**Kick-off: two-hole desk punch**

Our filing customers keep papers on two-prong fasteners and need a small hand-pressed punch for the desk. We plan for 500,000 a year.

What it must do:

- Cut two round holes at 70 ± 0.5 mm centres, to suit our fasteners. That isn't the 80 mm of ISO 838, but hole diameter (6 ± 0.5 mm) and distance from hole centre to paper edge (12 ± 1 mm) follow that standard.
- Punch 20 sheets of 80 g/m² paper in one stroke.
- Need no more than 200 N from one palm, pressing anywhere from the middle of the handle to its free edge.
- Come back up by itself and let go of the paper.
- Let the user see the paper's edge and the middle of the sheet while lining up, looking from above.
- Last 60,000 strokes, which is about 50 a day for five years.

Where it lives:

- It is kept in the pocket of our existing drawer insert, 100 x 100 mm in plan with 85 mm of headroom. It goes in as it stands at rest.
- In use it stands on a polished desk in a dry office. It mustn't scratch the desk or drop chips on it.
- It mustn't tip with the palm pressing down anywhere on the handle.
- It should hold the chips of at least 25 full stacks and be emptied without tools.
- It should weigh no more than 350 g, since it is posted with the fasteners.

Layout, materials, processes and suppliers are open. Please show the sums for the palm force early, because a short punch and a light push pull against each other.

# The design

**What 20 sheets ask of a palm**

Twenty sheets are about 2.0 mm thick. I estimate the force on a pin with a grooved tip at 500 to 900 N, still to be tested, and design for 700 N. Two pins then need 1400 N and the palm may give 200 N, so a plain push-down plunger is out. I need a lever of at least 7:1, measured at the middle of the handle.

The drawer pocket limits that lever. I put the hinge at the end where the paper goes in and let the lever run back over the base. The sheets enter only about 22 mm past the hinge line, so the hand presses behind them. With the hinge behind the paper, the lever would reach out over the sheets and hide the edge the user is lining up.

The lever is 79 mm from pivot to tip, and a drive rivet 8.6 mm from the pivot pushes each pin. That gives 79 / 8.6 = 9.2:1 at the tip and 7:1 at mid-handle, 60 mm out. The base and tray take 96.9 mm of the pocket's 100, so there is hardly any length left to gain.

**Stroke against headroom**

The pin tip rests 0.3 mm inside the upper jaw, crosses a 2.5 mm paper slot, and must carry its whole cutting edge past the die face. A flat tip would need the least stroke but about twice the force, some 400 N at mid-handle. I cut a 70 degree V across the tip, with a root of 1.5 mm radius, 2.8 mm deep. Two points enter first and the rest of the edge follows. The stroke is 6.16 mm and the root ends 0.5 mm below the die face.

With the 8.6 mm crank this takes 42 degrees of swing. A 7 mm crank would lighten the push but need 52 degrees, and the raised lever would stand about 88 mm high. The drive rivet would also run into the return spring. Letting one pin cut after the other would add some 2 mm of stroke and bring the height to about 91 mm. Both break the 85 mm limit.

The paper table falls 7 degrees toward the tail, with the mechanism square on it. This brings the raised lever down to 79 mm; on a level table it would use up all 85.

**A jaw that paper can pass through**

Paper crosses the whole width ahead of its stop, so nothing may join the upper jaw to the base there. Ears folded up from the base at the pivot would stand in the paper's way. Each pin therefore gets a channel-shaped bracket, fixed behind the paper on a pad raised 2.5 mm from the base. Its front overhangs the table, and the pad's height sets the slot.

Each pivot pulls its bracket up with about 600 N (700 N less half the palm's push). If the bracket's tail bears on the pad and the front weld alone holds, that weld takes 600 x 54.5 / 24.5 = about 1300 N. I estimate 290 MPa in the sheet beside it, still to be tested. Plain drawing steel could yield there, so base, brackets and lever are S355 strip. The base is 2 mm thick and the brackets 1.5 mm, with walls that are tallest toward the pin.

The lever is 1.2 mm, stiffened by a flange all round. At 2 mm it would gain about 50 g and use up the mass allowance. An arch divides it into two arms and leaves the paper stops and the tip of the centre triangle in view from above.

**Keeping the pins off their dies**

The base is also the die. Its holes are 5.6 mm, the pins 5.52 mm and the guides 5.55 mm, so the guides take the side load before the die edge does. I choose a hole near the bottom of the ISO range because force grows with the circumference: a 6 mm pin would need 9% more.

The bracket's 1.5 mm floor can't guide a pin alone. The pin could tilt 0.065 mm off centre at the die face, and there is only 0.04 mm a side. A tongue folded over from one wall makes a second guide 16 mm above the floor's underside. The pin then wanders 0.015 + 0.03 x 4.5 / 16 = 0.023 mm at the die's lower edge.

The drive rivet lies in a notch in the pin's front. It swings from above the pivot's level to below it, so it moves only 0.7 mm fore and aft, and the notch has room for that. It also runs in slots in the bracket walls, whose ends stop the lever both ways.

At 700 N, carried on the notch's edges, the 4 mm rivet bends to 350 x 5.4 / 6.28 = 300 MPa. Hard-drawn cold-heading steel yields near 400. Four identical rivets serve as pivots and drives.

The paper stops are two half domes, sheared up 1.5 mm from the table. Tabs bent down from the brackets reach to 0.6 mm above it, so no sheet slips between the two.

**Return and chips**

A torsion spring sits round each pivot on a bought nylon spacer, 7 x 4.2 x 10 mm. It is 1.5 mm music wire, wound up 35 degrees at rest. It lifts its pin with about 20 N there and 50 N at full stroke, when the paper grips hardest.

The hollow base is the chip store. A soft LDPE tray closes it, covers the steel edge that would scratch the desk, and grips the skirt with six small ribs. It peels off from a corner.

**Making half a million**

Pressing suits all the sheet pieces at this volume. The base and lever are blanked, drawn, restruck, trimmed and pierced, which asks for one thickness and generous radii. The brackets come from a progressive die.

The pins are C45 wire, cut and chamfered on a header, broached for notch and groove, hardened and centreless ground. The rivets are cold-headed in C10C and nickel plated, the springs coiled and oiled, the tray injection moulded.

Pierced holes in two bends and a base won't line up to hundredths. So I pierce them undersize, weld, and size die and guides together with one step reamer from below.

**Order of assembly**

1. Set the brackets on their pads, a peg in each tail locating them, and spot weld.
2. Ream, plug the holes and paint.
3. Put in each spring with its spacer on a slave pin, then the greased punch pins, notch to the front.
4. Lower the lever, which winds the springs.
5. Push in the pivot rivets, which drive out the slave pins, then the drive rivets. Roll over their ends.
6. Press on the tray.

**Check against the brief**

- Hole spacing: 70 mm, met as drawn.
- Hole diameter: 5.52 mm, only 0.02 above the lower limit. To be tested on cut paper.
- Edge distance: met. It is 12.6 mm for a stack that lies flat, and about 12.4 for the top sheets, which meet the curve of the tab. A curled sheet held up against the jaw stops sooner: with the tab's 1.2 mm bend it gets 12.6 - 1.2 = 11.4 mm at worst. Stops set at the nominal 12 mm would leave it only 10.8.
- 20 sheets: the 2.5 mm slot takes them. A clean cut is to be tested.
- Palm force: missed. With 100 N for the springs, mid-handle needs 1500 x 8.6 / 60 = 215 N before friction. Pushing straight down there may take about 257 N (estimate). Only near the handle's free edge can a push stay under 200 N. This is the price of the pocket. Could the buyer give it 115 mm of length and 92 mm of headroom? Arms and base could then grow 16 mm, and a handle 30 mm deep would have its middle 95 - 15 = 80 mm out: 257 x 60 / 80 = 193 N. That is close to the limit on a guessed cutting force, and the mass would rise to about 340 g (estimate), so both must be checked on a sample.
- Return and release: to be tested.
- View of edge and middle: met. Seen from above, the raised lever's arch leaves the table open to 25 mm behind the pivot. The sheet's edge stops at 21, so 4 mm of the centre triangle shows behind it.
- 60,000 strokes: to be tested. I estimate 100,000 for the springs; wear of the unhardened die is unknown. Welds and drive rivets are reckoned above for a single stroke only; their fatigue must be worked out before release.
- Pocket: met, at 94.9 x 96.9 x 79 mm.
- Tipping: missed. A push square to the raised handle leans to the rear and can tip it, even from mid-handle. Straight down is safe right out to the tip: when pressed, the tip reaches 79 mm behind the pivot and the tray's flat underside 81. Base and tray sit far toward the tail for this, with a short apron; 5 mm further forward, the underside would end 3 mm short of the tip. The palm face must sit flatter on its arms, at an angle to be worked out, so that a square push lands ahead of the tray's rear edge. Its front must rise for this, with a deeper arch to keep the paper stops in view; a lowered free edge would nip fingers against the base.
- Desk and chips: the soft tray covers the whole underside, so the desk is safe from scratches. Whether the ribs keep their grip as the plastic relaxes, and so keep the chips in, is to be tested.
- Chip room: met. 25 stacks make 2.4 cm³ of solid paper, and there is about 37 cm³ inside. The tray comes off without tools.
- Mass: about 305 g by estimate, met.

Two more weak spots remain. The die clearance of 0.08 mm is as much as I want for a clean cut, and scatter from reamer and grinder can add 0.02, so the die must be reamed 0.01 mm smaller and that scatter halved. The drive rivet has little in reserve: if the load sat at its middle instead of on the notch's edges, it would see 440 MPa and start to bend. It needs a stronger steel that can still be rolled over, and that choice is open.

**Still tips, still pushes too hard**

Neither the flatter palm face nor the longer arms are in the model that follows. Tipping, palm force and the open fatigue sums hold up its release.

design.py (build123d, millimetres) builds the pieces and their assembly, and ends with product, the parts list, where each made piece names the folder of its shop programs. Its other words: bodies: what moves as one, the first standing still; joins: how the copies of a body hold; joints: a tree, each at 0 in the pose drawn; holds_by: the pair that keeps a setting, or hand, or load; lifted: off the floor for this move; flexible: thin and springy; stops: copies that meet at the end of a range; loops: pins that close a linkage; springs: their two ends; order: each copy with the way it comes from, and how far; show: about six seconds of the product at work; set: formed after fitting; comes_out: pulls right out; along: threaded on before the wire is fixed; bends: pressed aside as the other moves; yearly: how many are made in a year; spec: the ratings, loads, sizes and flows of such a product.

FILE: design.py
"""Two-hole desk punch. The lever is hinged at the front (-y), where the paper goes in."""
from math import asin, atan2, cos, degrees, hypot, pi, radians, sin, tan

from build123d import *


# Layout. The paper table falls toward the tail; the mechanism stands square on it, with y = 0 at the pivot.
SPACING = 70
DIE_D, GUIDE_D = 5.6, 5.55  # the guides fit closer than the die, so that the pin stays off its edge
PIN_D = GUIDE_D - 0.03  # cuts the filing hole of ISO 838, 6 +-0.5
PIN_Y = 9.8  # a little behind the drive rivet, which lies in a notch in the pin's front
MARGIN = 12.6  # hole centre to the paper's edge, 12 +-1 in ISO 838; a curled sheet stops up to 1.2 sooner
STOP_Y = PIN_Y + MARGIN
PAPER_SLOT = 2.5  # takes 22 sheets
CUT_FORCE, HAND_FORCE = 700, 200  # newtons on each pin through a full stack, and on the lever
TABLE_SLOPE = 7
PIVOT_Z = 23.2  # above the desk
PIVOT_H = 11.5  # above the table
CRANK = 8.6  # pivot rivet to drive rivet
LEVER_RISE, CRANK_RISE = 47, 23  # from the table, at rest
SWING = 42
DRIVE_Y, DRIVE_UP = CRANK * cos(radians(CRANK_RISE)), CRANK * sin(radians(CRANK_RISE))
DRIVE_DOWN = CRANK * sin(radians(CRANK_RISE - SWING))
STROKE = DRIVE_UP - DRIVE_DOWN
PIVOT = Pos(0, 0, PIVOT_Z) * Rot(-TABLE_SLOPE, 0, 0)
TABLE = PIVOT * Pos(0, 0, -PIVOT_H)
SIDES = (-1, 1)
HOLES = [(s * SPACING / 2, PIN_Y) for s in SIDES]
PEG_Y, PEG_D, PEG_H, PEG_PLAY = 49.5, 2.5, 0.8, 0.1  # a half-sheared peg sets each bracket's tail on its pad
REACH = 120  # beyond any piece

# Base
BASE_T = 2  # it is the die and the frame's lower jaw
BASE_W, BASE_FRONT, BASE_REAR = 91.5, -13, 80.5  # the tray's underside reaches behind the pressed lever's tip
BASE_FRONT_R, BASE_REAR_R, BASE_EDGE_R = 9, 21, 2 * BASE_T
APRON_BLEND = 30  # into the table from the apron, which is level so that the blank lies on it
TAIL_Y, TAIL_FALL, TAIL_BLEND = 49, 3.5, 100
PAD_X, PAD_Y = 29, 26.1  # where a pad's flat top begins
PAD_W, PAD_L, PAD_R, PAD_FLANK, PAD_CREST_R, PAD_FOOT_R = 30, 65, 3, 45, 4, 2
MARK_TIP, MARK_L, MARK_W, MARK_H, MARK_R, MARK_FLANK = 19, 17, 21, 0.4, 1.2, 29  # centre triangle
TICK_X, TICK_L, TICK_W, TICK_DEPTH = 16, 14, 0.6, 0.2  # on the holes' centre line
STOP_X, STOP_R, STOP_H = 19.5, 2.8, 1.5  # half domes, sheared up from the table, stop the lower sheets

# Chip tray
TRAY_T, TRAY_H, TRAY_PLAY, TRAY_DRAFT, TRAY_EDGE_R, RIM_R = 1.4, 4.6, 0.3, 1, 1, 0.5
RIB_YS, RIB_W, RIB_GRIP, RIB_LEAD = (0, 27, 53), 1.6, 0.3, 1.4  # ribs inside the rim press on the skirt

# Lever: y runs from the pivot to the tip, z is square to the palm face
LEVER_T = 1.2
ARM_W, LEVER_L, LEVER_TOP = 17, 79, 8.2
LEVER_W, ARM_INSIDE = SPACING + ARM_W, ARM_W - 2 * LEVER_T
LEVER_CORNER_R, LEVER_EDGE_R = 27, 3 * LEVER_T
ARCH_Y, ARCH_R, ARCH_LEAN = 40, 14, 42
NOSE_Y, NOSE_R, NOSE_EDGE_R, NOSE_TAPER = 1, 8.3, 2.2, 20
NOSE_Z, CHEEK_Z = LEVER_TOP - NOSE_R, LEVER_TOP - 2 * NOSE_R
CURL_Z = -2  # where each curl ends
SEAM_Y, SEAM_W = -2, 0.3
BEAD_R, BEAD_H = 3.5, 0.3
OUTER_RIM = [(9, CHEEK_Z), (72, 1)]  # lower edge of the outer flange, which runs on level round the tip
INNER_RIM = [(7, CHEEK_Z), (26, 1)]  # and of the arch's flange
RIM_BLEND = 15
DRIVE_AT = (CRANK * cos(radians(CRANK_RISE - LEVER_RISE)), CRANK * sin(radians(CRANK_RISE - LEVER_RISE)))

# Rivet
HEAD_D, HEAD_H, HEAD_R = 5.3, 1.3, 0.4
ROLL_D, ROLL_H, ROLL_R, TAIL_BORE = 3.4, 0.5, 0.4, 1.6
RIVET_D, TAIL_D, RIVET_LEAD = 4, 2.5, 0.35
RIVET_PLAY = 0.2  # in the lever, before paint
SHOULDER_Z, BORE_Z = LEVER_T - ARM_W, 0.5 - ARM_W

# Bracket: y and z from the pivot. Outlines are lists of corners, each with its radius.
BRACKET_T, BRACKET_W, BEND_R, BEND_K = 1.5, 13.8, 1.2, 0.38
FLOOR_Z, FLOOR_FRONT, FLOOR_REAR = PAPER_SLOT - PIVOT_H, 3, 54.5
WALL_TOP, WALL_REAR, WALL_FOOT = 6.9, 55.5, FLOOR_Z + BEND_R + BRACKET_T
LANCE_Y = 7  # from here to its relief, the upper guide is sheared from the wall's top edge
WALL_TAIL = [(FLOOR_REAR, WALL_FOOT + 0.1, 0), (WALL_REAR, -5, 1.2), (WALL_REAR, -1.6, 2.5), (13, WALL_TOP, 0)]
WALL_EAR = [(LANCE_Y, WALL_TOP, 0), (-4.8, 4, 4), (-4.8, -3.6, 4), (FLOOR_FRONT, WALL_FOOT + 0.5, 0.6)]  # round the pivot
PIVOT_PLAY = 0.3  # before paint
DRIVE_SLOT_Y, DRIVE_SLOT_W, DRIVE_SLOT_R = (DRIVE_Y + CRANK) / 2, 5.2, 2.2  # its ends stop the lever
GUIDE_TOP, GUIDE_R, GUIDE_SIDE, GUIDE_FRONT, GUIDE_REAR = 7, 4.3, 4.4, 15, 22  # upper guide, folded from one wall
TONGUE = [(-GUIDE_R, GUIDE_REAR, 4), (-GUIDE_R, PIN_Y - GUIDE_R, 4), (GUIDE_R - 1, PIN_Y - GUIDE_R, 2), (GUIDE_SIDE, LANCE_Y, 0)]
RELIEF_W, RELIEF_Z = 1.6, GUIDE_TOP - BEND_R - 1.5 * BRACKET_T
LIP_Y, LIP_W, LIP_L, LIP_ANGLE = 2.4, 6, 2.2, 30  # the floor's front is turned up to lead the stack in
TAB_W, TAB_L = 4, 0.7  # a tab, lanced down from the floor, stops the upper sheets
BEND_ARC = pi / 2 * (BEND_R + BEND_K * BRACKET_T)  # what a square bend takes of the flat

# Punch pin
PIN_L, PIN_CHAMFER = 22, 0.3
TIP_Z = FLOOR_Z + 0.3  # at rest
GROOVE_ANGLE, GROOVE_R = 70, 1.5
GROOVE_APEX = PIN_D / 2 / tan(radians(GROOVE_ANGLE / 2))
NOTCH_H, NOTCH_WEB = RIVET_D + 0.1, 1.7
NOTCH_Y, NOTCH_Z = (PIN_D - NOTCH_H) / 2 - NOTCH_WEB, DRIVE_UP - TIP_Z  # centre of its round back

# Return spring, on a spacer round the pivot rivet
WIRE_D, COIL_R, COIL_PITCH, COIL_TURNS, LEG_L = 1.5, 4.5, 1.6, 5, 8
SPACER_D, SPACER_BORE, SPACER_L = 7, 4.2, 10
PRELOAD = 35  # degrees at rest; less the play, it lifts a pin with 21 N there, and with 51 N at full stroke
COIL_OUT = COIL_R + WIRE_D / 2
TIP_R, TIP_ANGLE = hypot(LEG_L, COIL_OUT), degrees(atan2(COIL_OUT, LEG_L))  # where a leg's tip bears, from the pivot
FLOOR_LEG_RISE = degrees(asin((FLOOR_Z + BRACKET_T) / TIP_R)) + TIP_ANGLE
LEVER_LEG_RISE = degrees(asin((LEVER_TOP - LEVER_T) / TIP_R)) - TIP_ANGLE
COIL_ANGLE = 360 * COIL_TURNS + 180 + FLOOR_LEG_RISE - LEVER_RISE - LEVER_LEG_RISE


def outline(corners):
    """A polygon from corners (u, v, radius)."""
    with BuildSketch(mode=Mode.PRIVATE) as shape:
        Polygon(*[corner[:2] for corner in corners], align=None)
        for u, v, radius in corners:
            if radius:
                fillet(shape.vertices().sort_by_distance((u, v))[0], radius)
    return shape.sketch


def footprint(grow):
    """The base's outline in plan, grown all round."""
    with BuildSketch(mode=Mode.PRIVATE) as plan:
        with Locations((0, (BASE_FRONT + BASE_REAR) / 2)):
            Rectangle(BASE_W + 2 * grow, BASE_REAR - BASE_FRONT + 2 * grow)
        fillet(plan.vertices().group_by(Axis.Y)[0], BASE_FRONT_R + grow)
        fillet(plan.vertices().group_by(Axis.Y)[-1], BASE_REAR_R + grow)
    return plan.sketch


def shared_edges(these, those):
    """The edges where two sets of faces meet."""
    return [edge for edge in ShapeList(these).edges() if edge in ShapeList(those).edges()]


def base_form(inset):
    """The solid under the base's outer face (inset 0) or under its inner face (inset BASE_T)."""
    table = Plane(TABLE).offset(-inset)
    crease, tail = TABLE.position, (TABLE * Pos(0, TAIL_Y)).position
    with BuildPart() as form:
        # Apron, table and tail
        with BuildSketch(Plane.YZ):
            add(outline([(-REACH, -REACH, 0), (REACH, -REACH, 0), (REACH, tail.Z - (REACH - tail.Y) * tan(radians(TAIL_FALL)), 0),
                         (tail.Y, tail.Z, TAIL_BLEND), (crease.Y, crease.Z, APRON_BLEND), (-REACH, crease.Z, 0)]))
            offset(amount=-inset, kind=Kind.INTERSECTION)
        extrude(amount=REACH, both=True)
        # Pads for the brackets, which run out at the sides and the tail
        with BuildSketch(table.offset(PAPER_SLOT)):
            with Locations([(s * (PAD_X + PAD_W / 2), PAD_Y + PAD_L / 2) for s in SIDES]):
                RectangleRounded(PAD_W, PAD_L, PAD_R)
            offset(amount=-inset * tan(radians(PAD_FLANK / 2)))
        extrude(amount=-PAPER_SLOT - 1, taper=PAD_FLANK - 90)
        with BuildSketch(Plane.XY.offset(-10)):
            add(footprint(-inset))
        extrude(amount=REACH, mode=Mode.INTERSECT)
        flanks = lambda: [f for f in form.faces() if abs(f.normal_at().get_angle(table.z_dir) - PAD_FLANK) < 0.1]
        pads = form.faces().filter_by(table).sort_by(SortBy.AREA)[:2]
        fillet(shared_edges(flanks(), pads), PAD_CREST_R - inset)
        fillet(shared_edges(flanks(), [f for f in form.faces() if abs(f.center().X) < 1 and f.normal_at().Z > 0.9]), PAD_FOOT_R + inset)
        skirt = [f for f in form.faces() if abs(f.normal_at().Z) < 0.01]
        fillet(shared_edges(skirt, [f for f in form.faces() if f.normal_at().Z > 0.5]), BASE_EDGE_R - inset)
        # Centre triangle and paper stops
        with BuildSketch(table):
            add(outline([(0, MARK_TIP, MARK_R), (MARK_W / 2, MARK_TIP + MARK_L, MARK_R), (-MARK_W / 2, MARK_TIP + MARK_L, MARK_R)]))
            offset(amount=-inset * tan(radians(MARK_FLANK / 2)))
        extrude(amount=MARK_H, taper=90 - MARK_FLANK)
        dome = (STOP_R**2 + STOP_H**2) / (2 * STOP_H)
        with Locations(TABLE):
            with Locations([(s * STOP_X, STOP_Y, STOP_H - dome - inset) for s in SIDES]):
                Sphere(dome, 0, 90, 180, align=None)
        if not inset:  # the ticks are coined in the outer face only
            with BuildSketch(table):
                with Locations([(s * (TICK_X + TICK_L / 2), PIN_Y) for s in SIDES]):
                    SlotOverall(TICK_L, TICK_W)
            extrude(amount=-TICK_DEPTH, mode=Mode.SUBTRACT)
    return form.part


def make_base():
    with BuildPart() as base:
        add(base_form(0))
        add(base_form(BASE_T), mode=Mode.SUBTRACT)
        split(bisect_by=Plane.XY.offset(TRAY_T))
        with BuildSketch(Plane(TABLE).offset(PAPER_SLOT)):  # die holes, and holes for the pegs
            with Locations(HOLES):
                Circle(DIE_D / 2)
            with Locations([(x, PEG_Y) for x, _ in HOLES]):
                Circle((PEG_D + PEG_PLAY) / 2)
        extrude(amount=-PAPER_SLOT - BASE_T, mode=Mode.SUBTRACT)
    return base.part


def tray_form():
    """The tray's outside, as a solid."""
    with BuildPart() as form:
        with BuildSketch(Plane.XY.offset(TRAY_H)):
            add(footprint(TRAY_PLAY + TRAY_T))
        extrude(amount=-TRAY_H, taper=TRAY_DRAFT)
        fillet(form.edges().group_by(Axis.Z)[0], TRAY_EDGE_R)
        fillet(form.edges().group_by(Axis.Z)[-1], RIM_R)
    return form.part


def make_chip_tray():
    tip, root = BASE_W / 2 - RIB_GRIP, BASE_W / 2 + TRAY_PLAY + 0.1
    with BuildPart() as tray:
        add(tray_form())
        with BuildSketch(Plane.XY.offset(TRAY_T)):
            add(footprint(TRAY_PLAY))
        extrude(amount=TRAY_H, taper=-TRAY_DRAFT / 2, mode=Mode.SUBTRACT)
        fillet(tray.edges().filter_by_position(Axis.Z, TRAY_T - 0.01, TRAY_T + 0.01), TRAY_T / 4)
        with BuildSketch(*[Plane.XZ.offset(-y) for y in RIB_YS]):  # ribs, with a lead-in on top
            Polygon((tip, TRAY_T), (root, TRAY_T), (root, TRAY_H), (tip, TRAY_H - RIB_LEAD), align=None)
            mirror(about=Plane.YZ)
        extrude(amount=RIB_W / 2, both=True)
    return tray.part


def arm_section(inset, edge_r, bottom):
    """Both arms cut across, with z = 0 on the nose's axis."""
    with BuildSketch(mode=Mode.PRIVATE) as section:
        with Locations([(s * SPACING / 2, bottom) for s in SIDES]):
            Rectangle(ARM_W - 2 * inset, NOSE_R - inset - bottom, align=(Align.CENTER, Align.MIN))
        fillet(section.vertices().group_by(Axis.Y)[-1], edge_r - inset)
    return section.sketch


def lever_form(inset, bottom):
    """The solid under the lever's outer face (inset 0) or under its inner face (inset LEVER_T)."""
    top = LEVER_TOP - inset
    nose = Plane((0, NOSE_Y, NOSE_Z), (1, 0, 0), (0, -1, 0))
    with BuildPart() as form:
        # Palm face, less the arch, whose crown leans toward the nose
        with BuildSketch(Plane.XY.offset(top)) as plan:
            with Locations((0, NOSE_Y)):
                Rectangle(LEVER_W - 2 * inset, LEVER_L - inset - NOSE_Y, align=(Align.CENTER, Align.MIN))
            fillet(plan.vertices().group_by(Axis.Y)[-1], LEVER_CORNER_R - inset)
        extrude(amount=bottom - top)
        with BuildSketch(Plane.XY.offset(top)) as arch:
            with Locations((0, ARCH_Y + inset * tan(radians(45 - ARCH_LEAN / 2)))):
                Rectangle(SPACING - ARM_W + 2 * inset, REACH, align=(Align.CENTER, Align.MAX))
            fillet(arch.vertices().group_by(Axis.Y)[-1], ARCH_R + inset)
        extrude(amount=REACH, dir=(0, -tan(radians(ARCH_LEAN)), -1), mode=Mode.SUBTRACT)
        fillet([e for e in form.edges().group_by(Axis.Z)[-1] if e.center().Y > NOSE_Y + 1], LEVER_EDGE_R - inset)
        # The edge radius runs down toward the noses
        for side in SIDES:
            ends = [nose.offset(-NOSE_TAPER) * arm_section(inset, LEVER_EDGE_R, bottom - NOSE_Z), nose * arm_section(inset, NOSE_EDGE_R, bottom - NOSE_Z)]
            loft([end.faces().sort_by(Axis.X)[side > 0] for end in ends], ruled=True)
        with BuildSketch(nose):
            add(arm_section(inset, NOSE_EDGE_R, 0))
        curl = revolve(axis=Axis(nose.origin, (1, 0, 0)), revolution_arc=90)
        extrude(curl.faces().filter_by(Plane.XY).group_by(Axis.Z)[0], amount=NOSE_Z - bottom, dir=(0, 0, -1))
        # A bead round each nose, which runs out into the top
        with BuildSketch(Plane.XY.offset(NOSE_Z)):
            with Locations([(s * SPACING / 2, NOSE_Y - NOSE_R - BEAD_H + BEAD_R) for s in SIDES]):
                Circle(BEAD_R - inset)
        beads = form.pending_faces[:]
        revolve(axis=Axis(nose.origin, (-1, 0, 0)), revolution_arc=120)
        extrude(beads, amount=bottom - NOSE_Z)
    return form.part


def below(rim):
    """In side view, all that lies under a flange's edge."""
    knee, end = rim
    with BuildSketch(Plane.YZ, mode=Mode.PRIVATE) as scrap:
        add(outline([(-REACH, CURL_Z, 0), (-REACH, -REACH, 0), (REACH, -REACH, 0), (REACH, end[1], 0),
                     (*end, RIM_BLEND), (*knee, RIM_BLEND), (NOSE_Y, CHEEK_Z, 0), (NOSE_Y, CURL_Z, 0)]))
        with Locations((NOSE_Y, NOSE_Z)):
            Circle(NOSE_R, mode=Mode.SUBTRACT)
    return scrap.sketch


def seams():
    """The fine gaps between curls and cheeks."""
    with BuildPart(mode=Mode.PRIVATE) as gaps:
        with Locations([(s * SPACING / 2 + k * (ARM_INSIDE - SEAM_W) / 2, SEAM_Y, CURL_Z - 1) for s in SIDES for k in SIDES]):
            Box(SEAM_W, NOSE_R, 2 * NOSE_R, align=(Align.CENTER, Align.MAX, Align.MIN))
    return gaps.part


def make_lever():
    with BuildPart() as lever:
        add(lever_form(0, CHEEK_Z - 1))
        add(lever_form(LEVER_T, CHEEK_Z - 2), mode=Mode.SUBTRACT)
        extrude(below(OUTER_RIM), amount=REACH, both=True, mode=Mode.SUBTRACT)
        extrude(below(INNER_RIM), amount=SPACING / 2, both=True, mode=Mode.SUBTRACT)
        with Locations([(s * SPACING / 2, NOSE_Y, CURL_Z) for s in SIDES]):  # the curls end above the cheeks
            Box(ARM_INSIDE, REACH, REACH, align=(Align.CENTER, Align.MAX, Align.MAX), mode=Mode.SUBTRACT)
        add(seams(), mode=Mode.SUBTRACT)
        # Rivet holes: the shank's in the outer cheeks, the tail's in the inner ones
        with BuildSketch(Plane.YZ):
            with Locations((0, 0), DRIVE_AT):
                Circle((TAIL_D + RIVET_PLAY) / 2)
        extrude(amount=SPACING / 2, both=True, mode=Mode.SUBTRACT)
        with BuildSketch(*[Plane.YZ.offset(s * LEVER_W / 2) for s in SIDES]):
            with Locations((0, 0), DRIVE_AT):
                Circle((RIVET_D + RIVET_PLAY) / 2)
        extrude(amount=2 * LEVER_T, both=True, mode=Mode.SUBTRACT)
    return lever.part


def bent_strip(angle, length):
    """In side view, the bracket's sheet as it leaves the origin toward +x and turns up by that angle."""
    radius = BEND_R + BRACKET_T / 2
    with BuildSketch(mode=Mode.PRIVATE) as strip:
        with BuildLine():
            arc = JernArc((0, 0), (1, 0), radius, angle)
            PolarLine(arc @ 1, length, angle)
        trace(line_width=BRACKET_T)
    return strip.sketch


def make_bracket():
    half, outer_r = BRACKET_W / 2, BEND_R + BRACKET_T
    fold_x, fold_z, floor_z = half - outer_r, GUIDE_TOP - outer_r, FLOOR_Z + BRACKET_T / 2
    with BuildPart() as bracket:
        # Channel, cut to the walls' outline
        with BuildSketch(Plane.XZ):
            with Locations((0, FLOOR_Z + REACH / 2)):
                RectangleRounded(BRACKET_W, REACH, outer_r)
                RectangleRounded(BRACKET_W - 2 * BRACKET_T, REACH - 2 * BRACKET_T, BEND_R, mode=Mode.SUBTRACT)
        extrude(amount=REACH, both=True)
        with BuildSketch(Plane.YZ):
            add(outline([(FLOOR_FRONT, FLOOR_Z, 0), (FLOOR_REAR, FLOOR_Z, 0), *WALL_TAIL, *WALL_EAR]))
            Circle((RIVET_D + PIVOT_PLAY) / 2, mode=Mode.SUBTRACT)
            with Locations((DRIVE_SLOT_Y, (DRIVE_UP + DRIVE_DOWN) / 2)):
                RectangleRounded(DRIVE_SLOT_W, STROKE + RIVET_D, DRIVE_SLOT_R, mode=Mode.SUBTRACT)
        extrude(amount=half, both=True, mode=Mode.INTERSECT)
        # Upper guide: reliefs, bend and tongue
        with BuildSketch(Plane.YZ):
            with Locations([(y, GUIDE_TOP) for y in (GUIDE_FRONT - RELIEF_W / 2, GUIDE_REAR + RELIEF_W / 2)]):
                SlotOverall(2 * (GUIDE_TOP - RELIEF_Z), RELIEF_W, rotation=90)
            with Locations((GUIDE_FRONT, fold_z)):
                Rectangle(GUIDE_REAR - GUIDE_FRONT, outer_r, align=Align.MIN)
        extrude(amount=half, mode=Mode.SUBTRACT)
        with BuildSketch(Plane.XZ.offset(-GUIDE_REAR)):
            with Locations((fold_x, fold_z)):
                Circle(outer_r)
                Circle(BEND_R, mode=Mode.SUBTRACT)
                Rectangle(outer_r, outer_r, align=Align.MIN, mode=Mode.INTERSECT)
        extrude(amount=GUIDE_REAR - GUIDE_FRONT)
        with BuildSketch(Plane.XY.offset(GUIDE_TOP)):
            relief_y = GUIDE_FRONT - RELIEF_W / 2
            add(outline([*TONGUE, (GUIDE_SIDE, relief_y, 0), (fold_x, relief_y, 0), (fold_x, GUIDE_REAR, 0)]))
            with Locations((fold_x + RELIEF_W / 2, relief_y)):
                SlotOverall(RELIEF_W + BRACKET_T, RELIEF_W, mode=Mode.SUBTRACT)
        extrude(amount=-BRACKET_T)
        with BuildSketch():  # both guide holes, in line
            with Locations((0, PIN_Y)):
                Circle(GUIDE_D / 2)
        extrude(amount=REACH, both=True, mode=Mode.SUBTRACT)
        # Lip, paper stop and peg
        with Locations((0, LIP_Y, floor_z)):
            Box(LIP_W, FLOOR_FRONT - LIP_Y, BRACKET_T, align=(Align.CENTER, Align.MIN, Align.CENTER))
        with BuildSketch(Plane((0, LIP_Y, floor_z), (0, -1, 0), (-1, 0, 0))):
            add(bent_strip(LIP_ANGLE, LIP_L))
        extrude(amount=LIP_W / 2, both=True)
        with Locations((0, STOP_Y - BEND_R, floor_z)):
            Box(TAB_W, BEND_ARC + TAB_L, BRACKET_T, align=(Align.CENTER, Align.MIN, Align.CENTER), mode=Mode.SUBTRACT)
        with BuildSketch(Plane((0, STOP_Y - BEND_R, floor_z), (0, 1, 0), (-1, 0, 0))):
            add(bent_strip(90, TAB_L))
        extrude(amount=TAB_W / 2, both=True)
        with Locations((0, PEG_Y, floor_z - PEG_H)):
            Cylinder(PEG_D / 2, BRACKET_T)
        with Locations((0, PEG_Y, floor_z - PEG_H + BRACKET_T)):
            Cylinder(PEG_D / 2, BRACKET_T, mode=Mode.SUBTRACT)
    return bracket.part

def make_punch_pin():
    with BuildPart() as pin:
        Cylinder(PIN_D / 2, PIN_L, align=(Align.CENTER, Align.CENTER, Align.MIN))
        chamfer(pin.edges().sort_by(Axis.Z)[-1], PIN_CHAMFER)
        with BuildSketch(Plane.XZ):  # V across the tip: two points enter first, at the sides, where the rivet doesn't drag the pin
            add(outline([(-PIN_D, -GROOVE_APEX, 0), (PIN_D, -GROOVE_APEX, 0), (0, GROOVE_APEX, GROOVE_R)]))
        with BuildSketch(Plane.YZ), Locations((NOTCH_Y - PIN_D / 2, NOTCH_Z)):  # the drive rivet wanders along this notch
            SlotCenterToCenter(PIN_D, NOTCH_H)
        extrude(amount=PIN_D, both=True, mode=Mode.SUBTRACT)
    return pin.part

def make_rivet():
    """As set. z = 0 under the head; the shoulder keeps the cheeks from pinching the bracket."""
    with BuildPart() as rivet:
        with BuildSketch(Plane.XZ) as half:
            Polygon((0, HEAD_H), (0, BORE_Z), (TAIL_BORE / 2, BORE_Z), (TAIL_BORE / 2, -ARM_W - ROLL_H), (ROLL_D / 2, -ARM_W - ROLL_H), (ROLL_D / 2, -ARM_W),
                    (TAIL_D / 2, -ARM_W), (TAIL_D / 2, SHOULDER_Z), (RIVET_D / 2, SHOULDER_Z), (RIVET_D / 2, 0), (HEAD_D / 2, 0), (HEAD_D / 2, HEAD_H), align=None)
            fillet(half.vertices().group_by(Axis.X)[-1].sort_by(Axis.Y)[-1], HEAD_R)
            fillet(half.vertices().group_by(Axis.Y)[0], ROLL_R)
            chamfer(half.vertices().sort_by_distance((RIVET_D / 2, SHOULDER_Z))[0], RIVET_LEAD)
        revolve(axis=Axis.Z)
    return rivet.part


def spring_coil():
    """The coil's centre line, about the pivot rivet, from the floor leg to the lever leg."""
    width = COIL_PITCH * COIL_ANGLE / 360
    start = Vector(0, sin(radians(FLOOR_LEG_RISE)), -cos(radians(FLOOR_LEG_RISE)))
    return Plane((width / 2, 0, 0), start, (-1, 0, 0)) * Edge.make_helix(COIL_PITCH, width, COIL_R)


def spring_legs():
    """Root and run of the floor leg and of the lever leg."""
    coil = spring_coil()
    run = lambda rise: Vector(0, cos(radians(rise)), sin(radians(rise))) * LEG_L
    return (coil @ 0, run(FLOOR_LEG_RISE)), (coil @ 1, run(LEVER_RISE + LEVER_LEG_RISE))


def make_return_spring():
    """Torsion spring: one leg stands on the bracket's floor, the other lifts the lever's top."""
    coil = spring_coil()
    with BuildPart() as spring:
        with BuildSketch(Plane(coil @ 0, z_dir=coil % 0)):
            Circle(WIRE_D / 2)
        sweep(path=coil, is_frenet=True)
        for root, run in spring_legs():
            extrude(spring.faces().filter_by(GeomType.PLANE).sort_by_distance(root)[0], amount=run.length, dir=run.normalized())
    return spring.part


def make_spacer():
    with BuildPart() as spacer:
        with BuildSketch(Plane.YZ):
            Circle(SPACER_D / 2)
            Circle(SPACER_BORE / 2, mode=Mode.SUBTRACT)
        extrude(amount=SPACER_L / 2, both=True)
    return spacer.part


def at(place, x, y, z):
    """A point of that frame in the product's own."""
    return list((place * Pos(x, y, z)).position)


if __name__ == "__main__":
    bracket, pin, rivet, spring, spacer = make_bracket(), make_punch_pin(), make_rivet(), make_return_spring(), make_spacer()
    stations = [PIVOT * Pos(s * SPACING / 2, 0, 0) for s in SIDES]
    # Rivets 1 and 2 are the pivots, 3 and 4 drive the pins; all heads face outward
    rivets = [PIVOT * Pos(s * LEVER_W / 2, y, z) * Rot(0, s * 90, 0) for y, z in ((0, 0), (DRIVE_Y, DRIVE_UP)) for s in SIDES]
    assembly = Compound(children=[
        Location() * make_base(),  # Base-1
        Location() * make_chip_tray(),  # Chip tray-1
        *[place * bracket for place in stations],  # Bracket
        *[place * Pos(0, PIN_Y, TIP_Z) * pin for place in stations],  # Punch pin
        *[place * spring for place in stations],  # Return spring
        *[place * spacer for place in stations],  # Spacer
        PIVOT * Rot(LEVER_RISE, 0, 0) * make_lever(),  # Lever-1
        *[place * rivet for place in rivets],  # Rivet
    ])

UP, BACK = list(Plane(PIVOT).z_dir), list(Plane(PIVOT).y_dir)
DOWN = list(-Vector(UP))
FLOOR_TIP, LEVER_TIP = (root + run for root, run in spring_legs())
PAINT = "#cbc3b1 paint"
SHEET = "structural steel S355"
product = {
    "name": "Two-hole paper punch",
    "yearly": 500000,
    "pieces": {
        "Base": {"folder": "base", "material": SHEET, "finish": PAINT},
        "Chip tray": {"folder": "chip_tray", "material": "LDPE", "finish": "#e6e8ee plastic", "flexible": True},
        "Bracket": {"folder": "bracket", "material": SHEET, "finish": PAINT},
        "Punch pin": {"folder": "punch_pin", "material": "steel C45", "finish": "steel"},
        "Return spring": {"folder": "return_spring", "material": "spring steel", "finish": "steel"},
        "Spacer": {"bought": f"nylon spacer {SPACER_D} x {SPACER_BORE} x {SPACER_L}", "material": "PA6", "finish": "white plastic"},
        "Lever": {"folder": "lever", "material": SHEET, "finish": PAINT},
        "Rivet": {"folder": "rivet", "material": "cold-heading steel C10C", "finish": "nickel", "set": True},
    },
    "bodies": {
        "frame": ["Base-1", "Bracket-1", "Bracket-2"],
        "tray": ["Chip tray-1"],
        "lever": ["Lever-1", "Rivet-1", "Rivet-2", "Rivet-3", "Rivet-4"],
        "left pin": ["Punch pin-1"],
        "right pin": ["Punch pin-2"],
    },
    "joins": [
        *[[f"Bracket-{n}", "Base-1", "weld"] for n in (1, 2)],  # spot welds through each floor at y = 30 and 42, with a mandrel through guides and die
        *[[f"Rivet-{n}", "Lever-1", "stake"] for n in (1, 2, 3, 4)],
    ],
    "joints": [
        {"name": "press", "type": "hinge", "on": "frame", "moves": "lever", "at": at(PIVOT, 0, 0, 0), "axis": [-1, 0, 0], "range": [0, SWING]},
        *[{"name": f"{name} cut", "type": "slide", "on": "frame", "moves": f"{name} pin", "at": at(PIVOT, x, y, 0), "axis": DOWN, "range": [0, STROKE]}
          for name, (x, y) in zip(("left", "right"), HOLES)],
        {"name": "empty", "type": "slide", "on": "frame", "moves": "tray", "at": [0, 0, TRAY_T], "axis": [0, 0, -1], "range": [0, 2 * TRAY_H],
         "comes_out": True, "lifted": True, "holds_by": ["Chip tray-1", "Base-1"]},  # the tray is peeled off from a corner
    ],
    "bends": [["Chip tray-1", "Base-1"]],  # the rim springs out at each rib
    "loops": [{"between": [f"{name} pin", "lever"], "type": "slot", "at": at(PIVOT, x, DRIVE_Y, DRIVE_UP), "axis": [1, 0, 0], "along": BACK}
              for name, (x, y) in zip(("left", "right"), HOLES)],
    "stops": [{"joint": "press", "at": angle, "between": [f"Rivet-{n + 2}", f"Bracket-{n}"]} for angle in (0, SWING) for n in (1, 2)],
    "springs": [{"copy": f"Return spring-{n}", "from": ["frame", at(PIVOT * Pos(x, 0, 0), *FLOOR_TIP)], "to": ["lever", at(PIVOT * Pos(x, 0, 0), *LEVER_TIP)]}
                for n, (x, y) in enumerate(HOLES, 1)],
    "order": [
        {"put": ["Base-1"]},
        {"put": ["Bracket-1", "Bracket-2"], "from": UP, "travel": 20},
        # The frame is reamed and painted before the rest goes in; pins and rivets go in greased
        *[{"group": f"coil {n}", "steps": [{"put": [f"Return spring-{n}"]}, {"put": [f"Spacer-{n}"], "from": [1, 0, 0], "travel": 15}]} for n in (1, 2)],
        *[{"put": [f"@coil {n}"], "from": list(-Vector(BACK)), "travel": 35} for n in (1, 2)],  # a slave pin holds each until its rivet pushes that out
        {"put": ["Punch pin-1", "Punch pin-2"], "from": UP, "travel": 25},  # they stand on a shim in the paper slot, notch to the front
        {"put": ["Lever-1"], "from": list(Plane(PIVOT * Rot(LEVER_RISE, 0, 0)).z_dir), "travel": 30},  # it winds the springs up
        *[{"put": [f"Rivet-{n}"], "from": [s, 0, 0], "travel": 25} for n, s in enumerate(2 * SIDES, 1)],
        {"put": ["Chip tray-1"], "from": [0, 0, -1], "travel": 10},
    ],
    "spec": {
        "size": [95, 97, 79],
        "work": [{"drive": "press", "by": "hand", "out": f"{name} cut", "travel": 6, "newtons": CUT_FORCE} for name in ("left", "right")],
        "loads": [{"joint": "press", "newtons": HAND_FORCE}],
    },
    "show": [{"move": {"press": angle}, "seconds": 1.5} for angle in (SWING, 0, SWING, 0)],
}
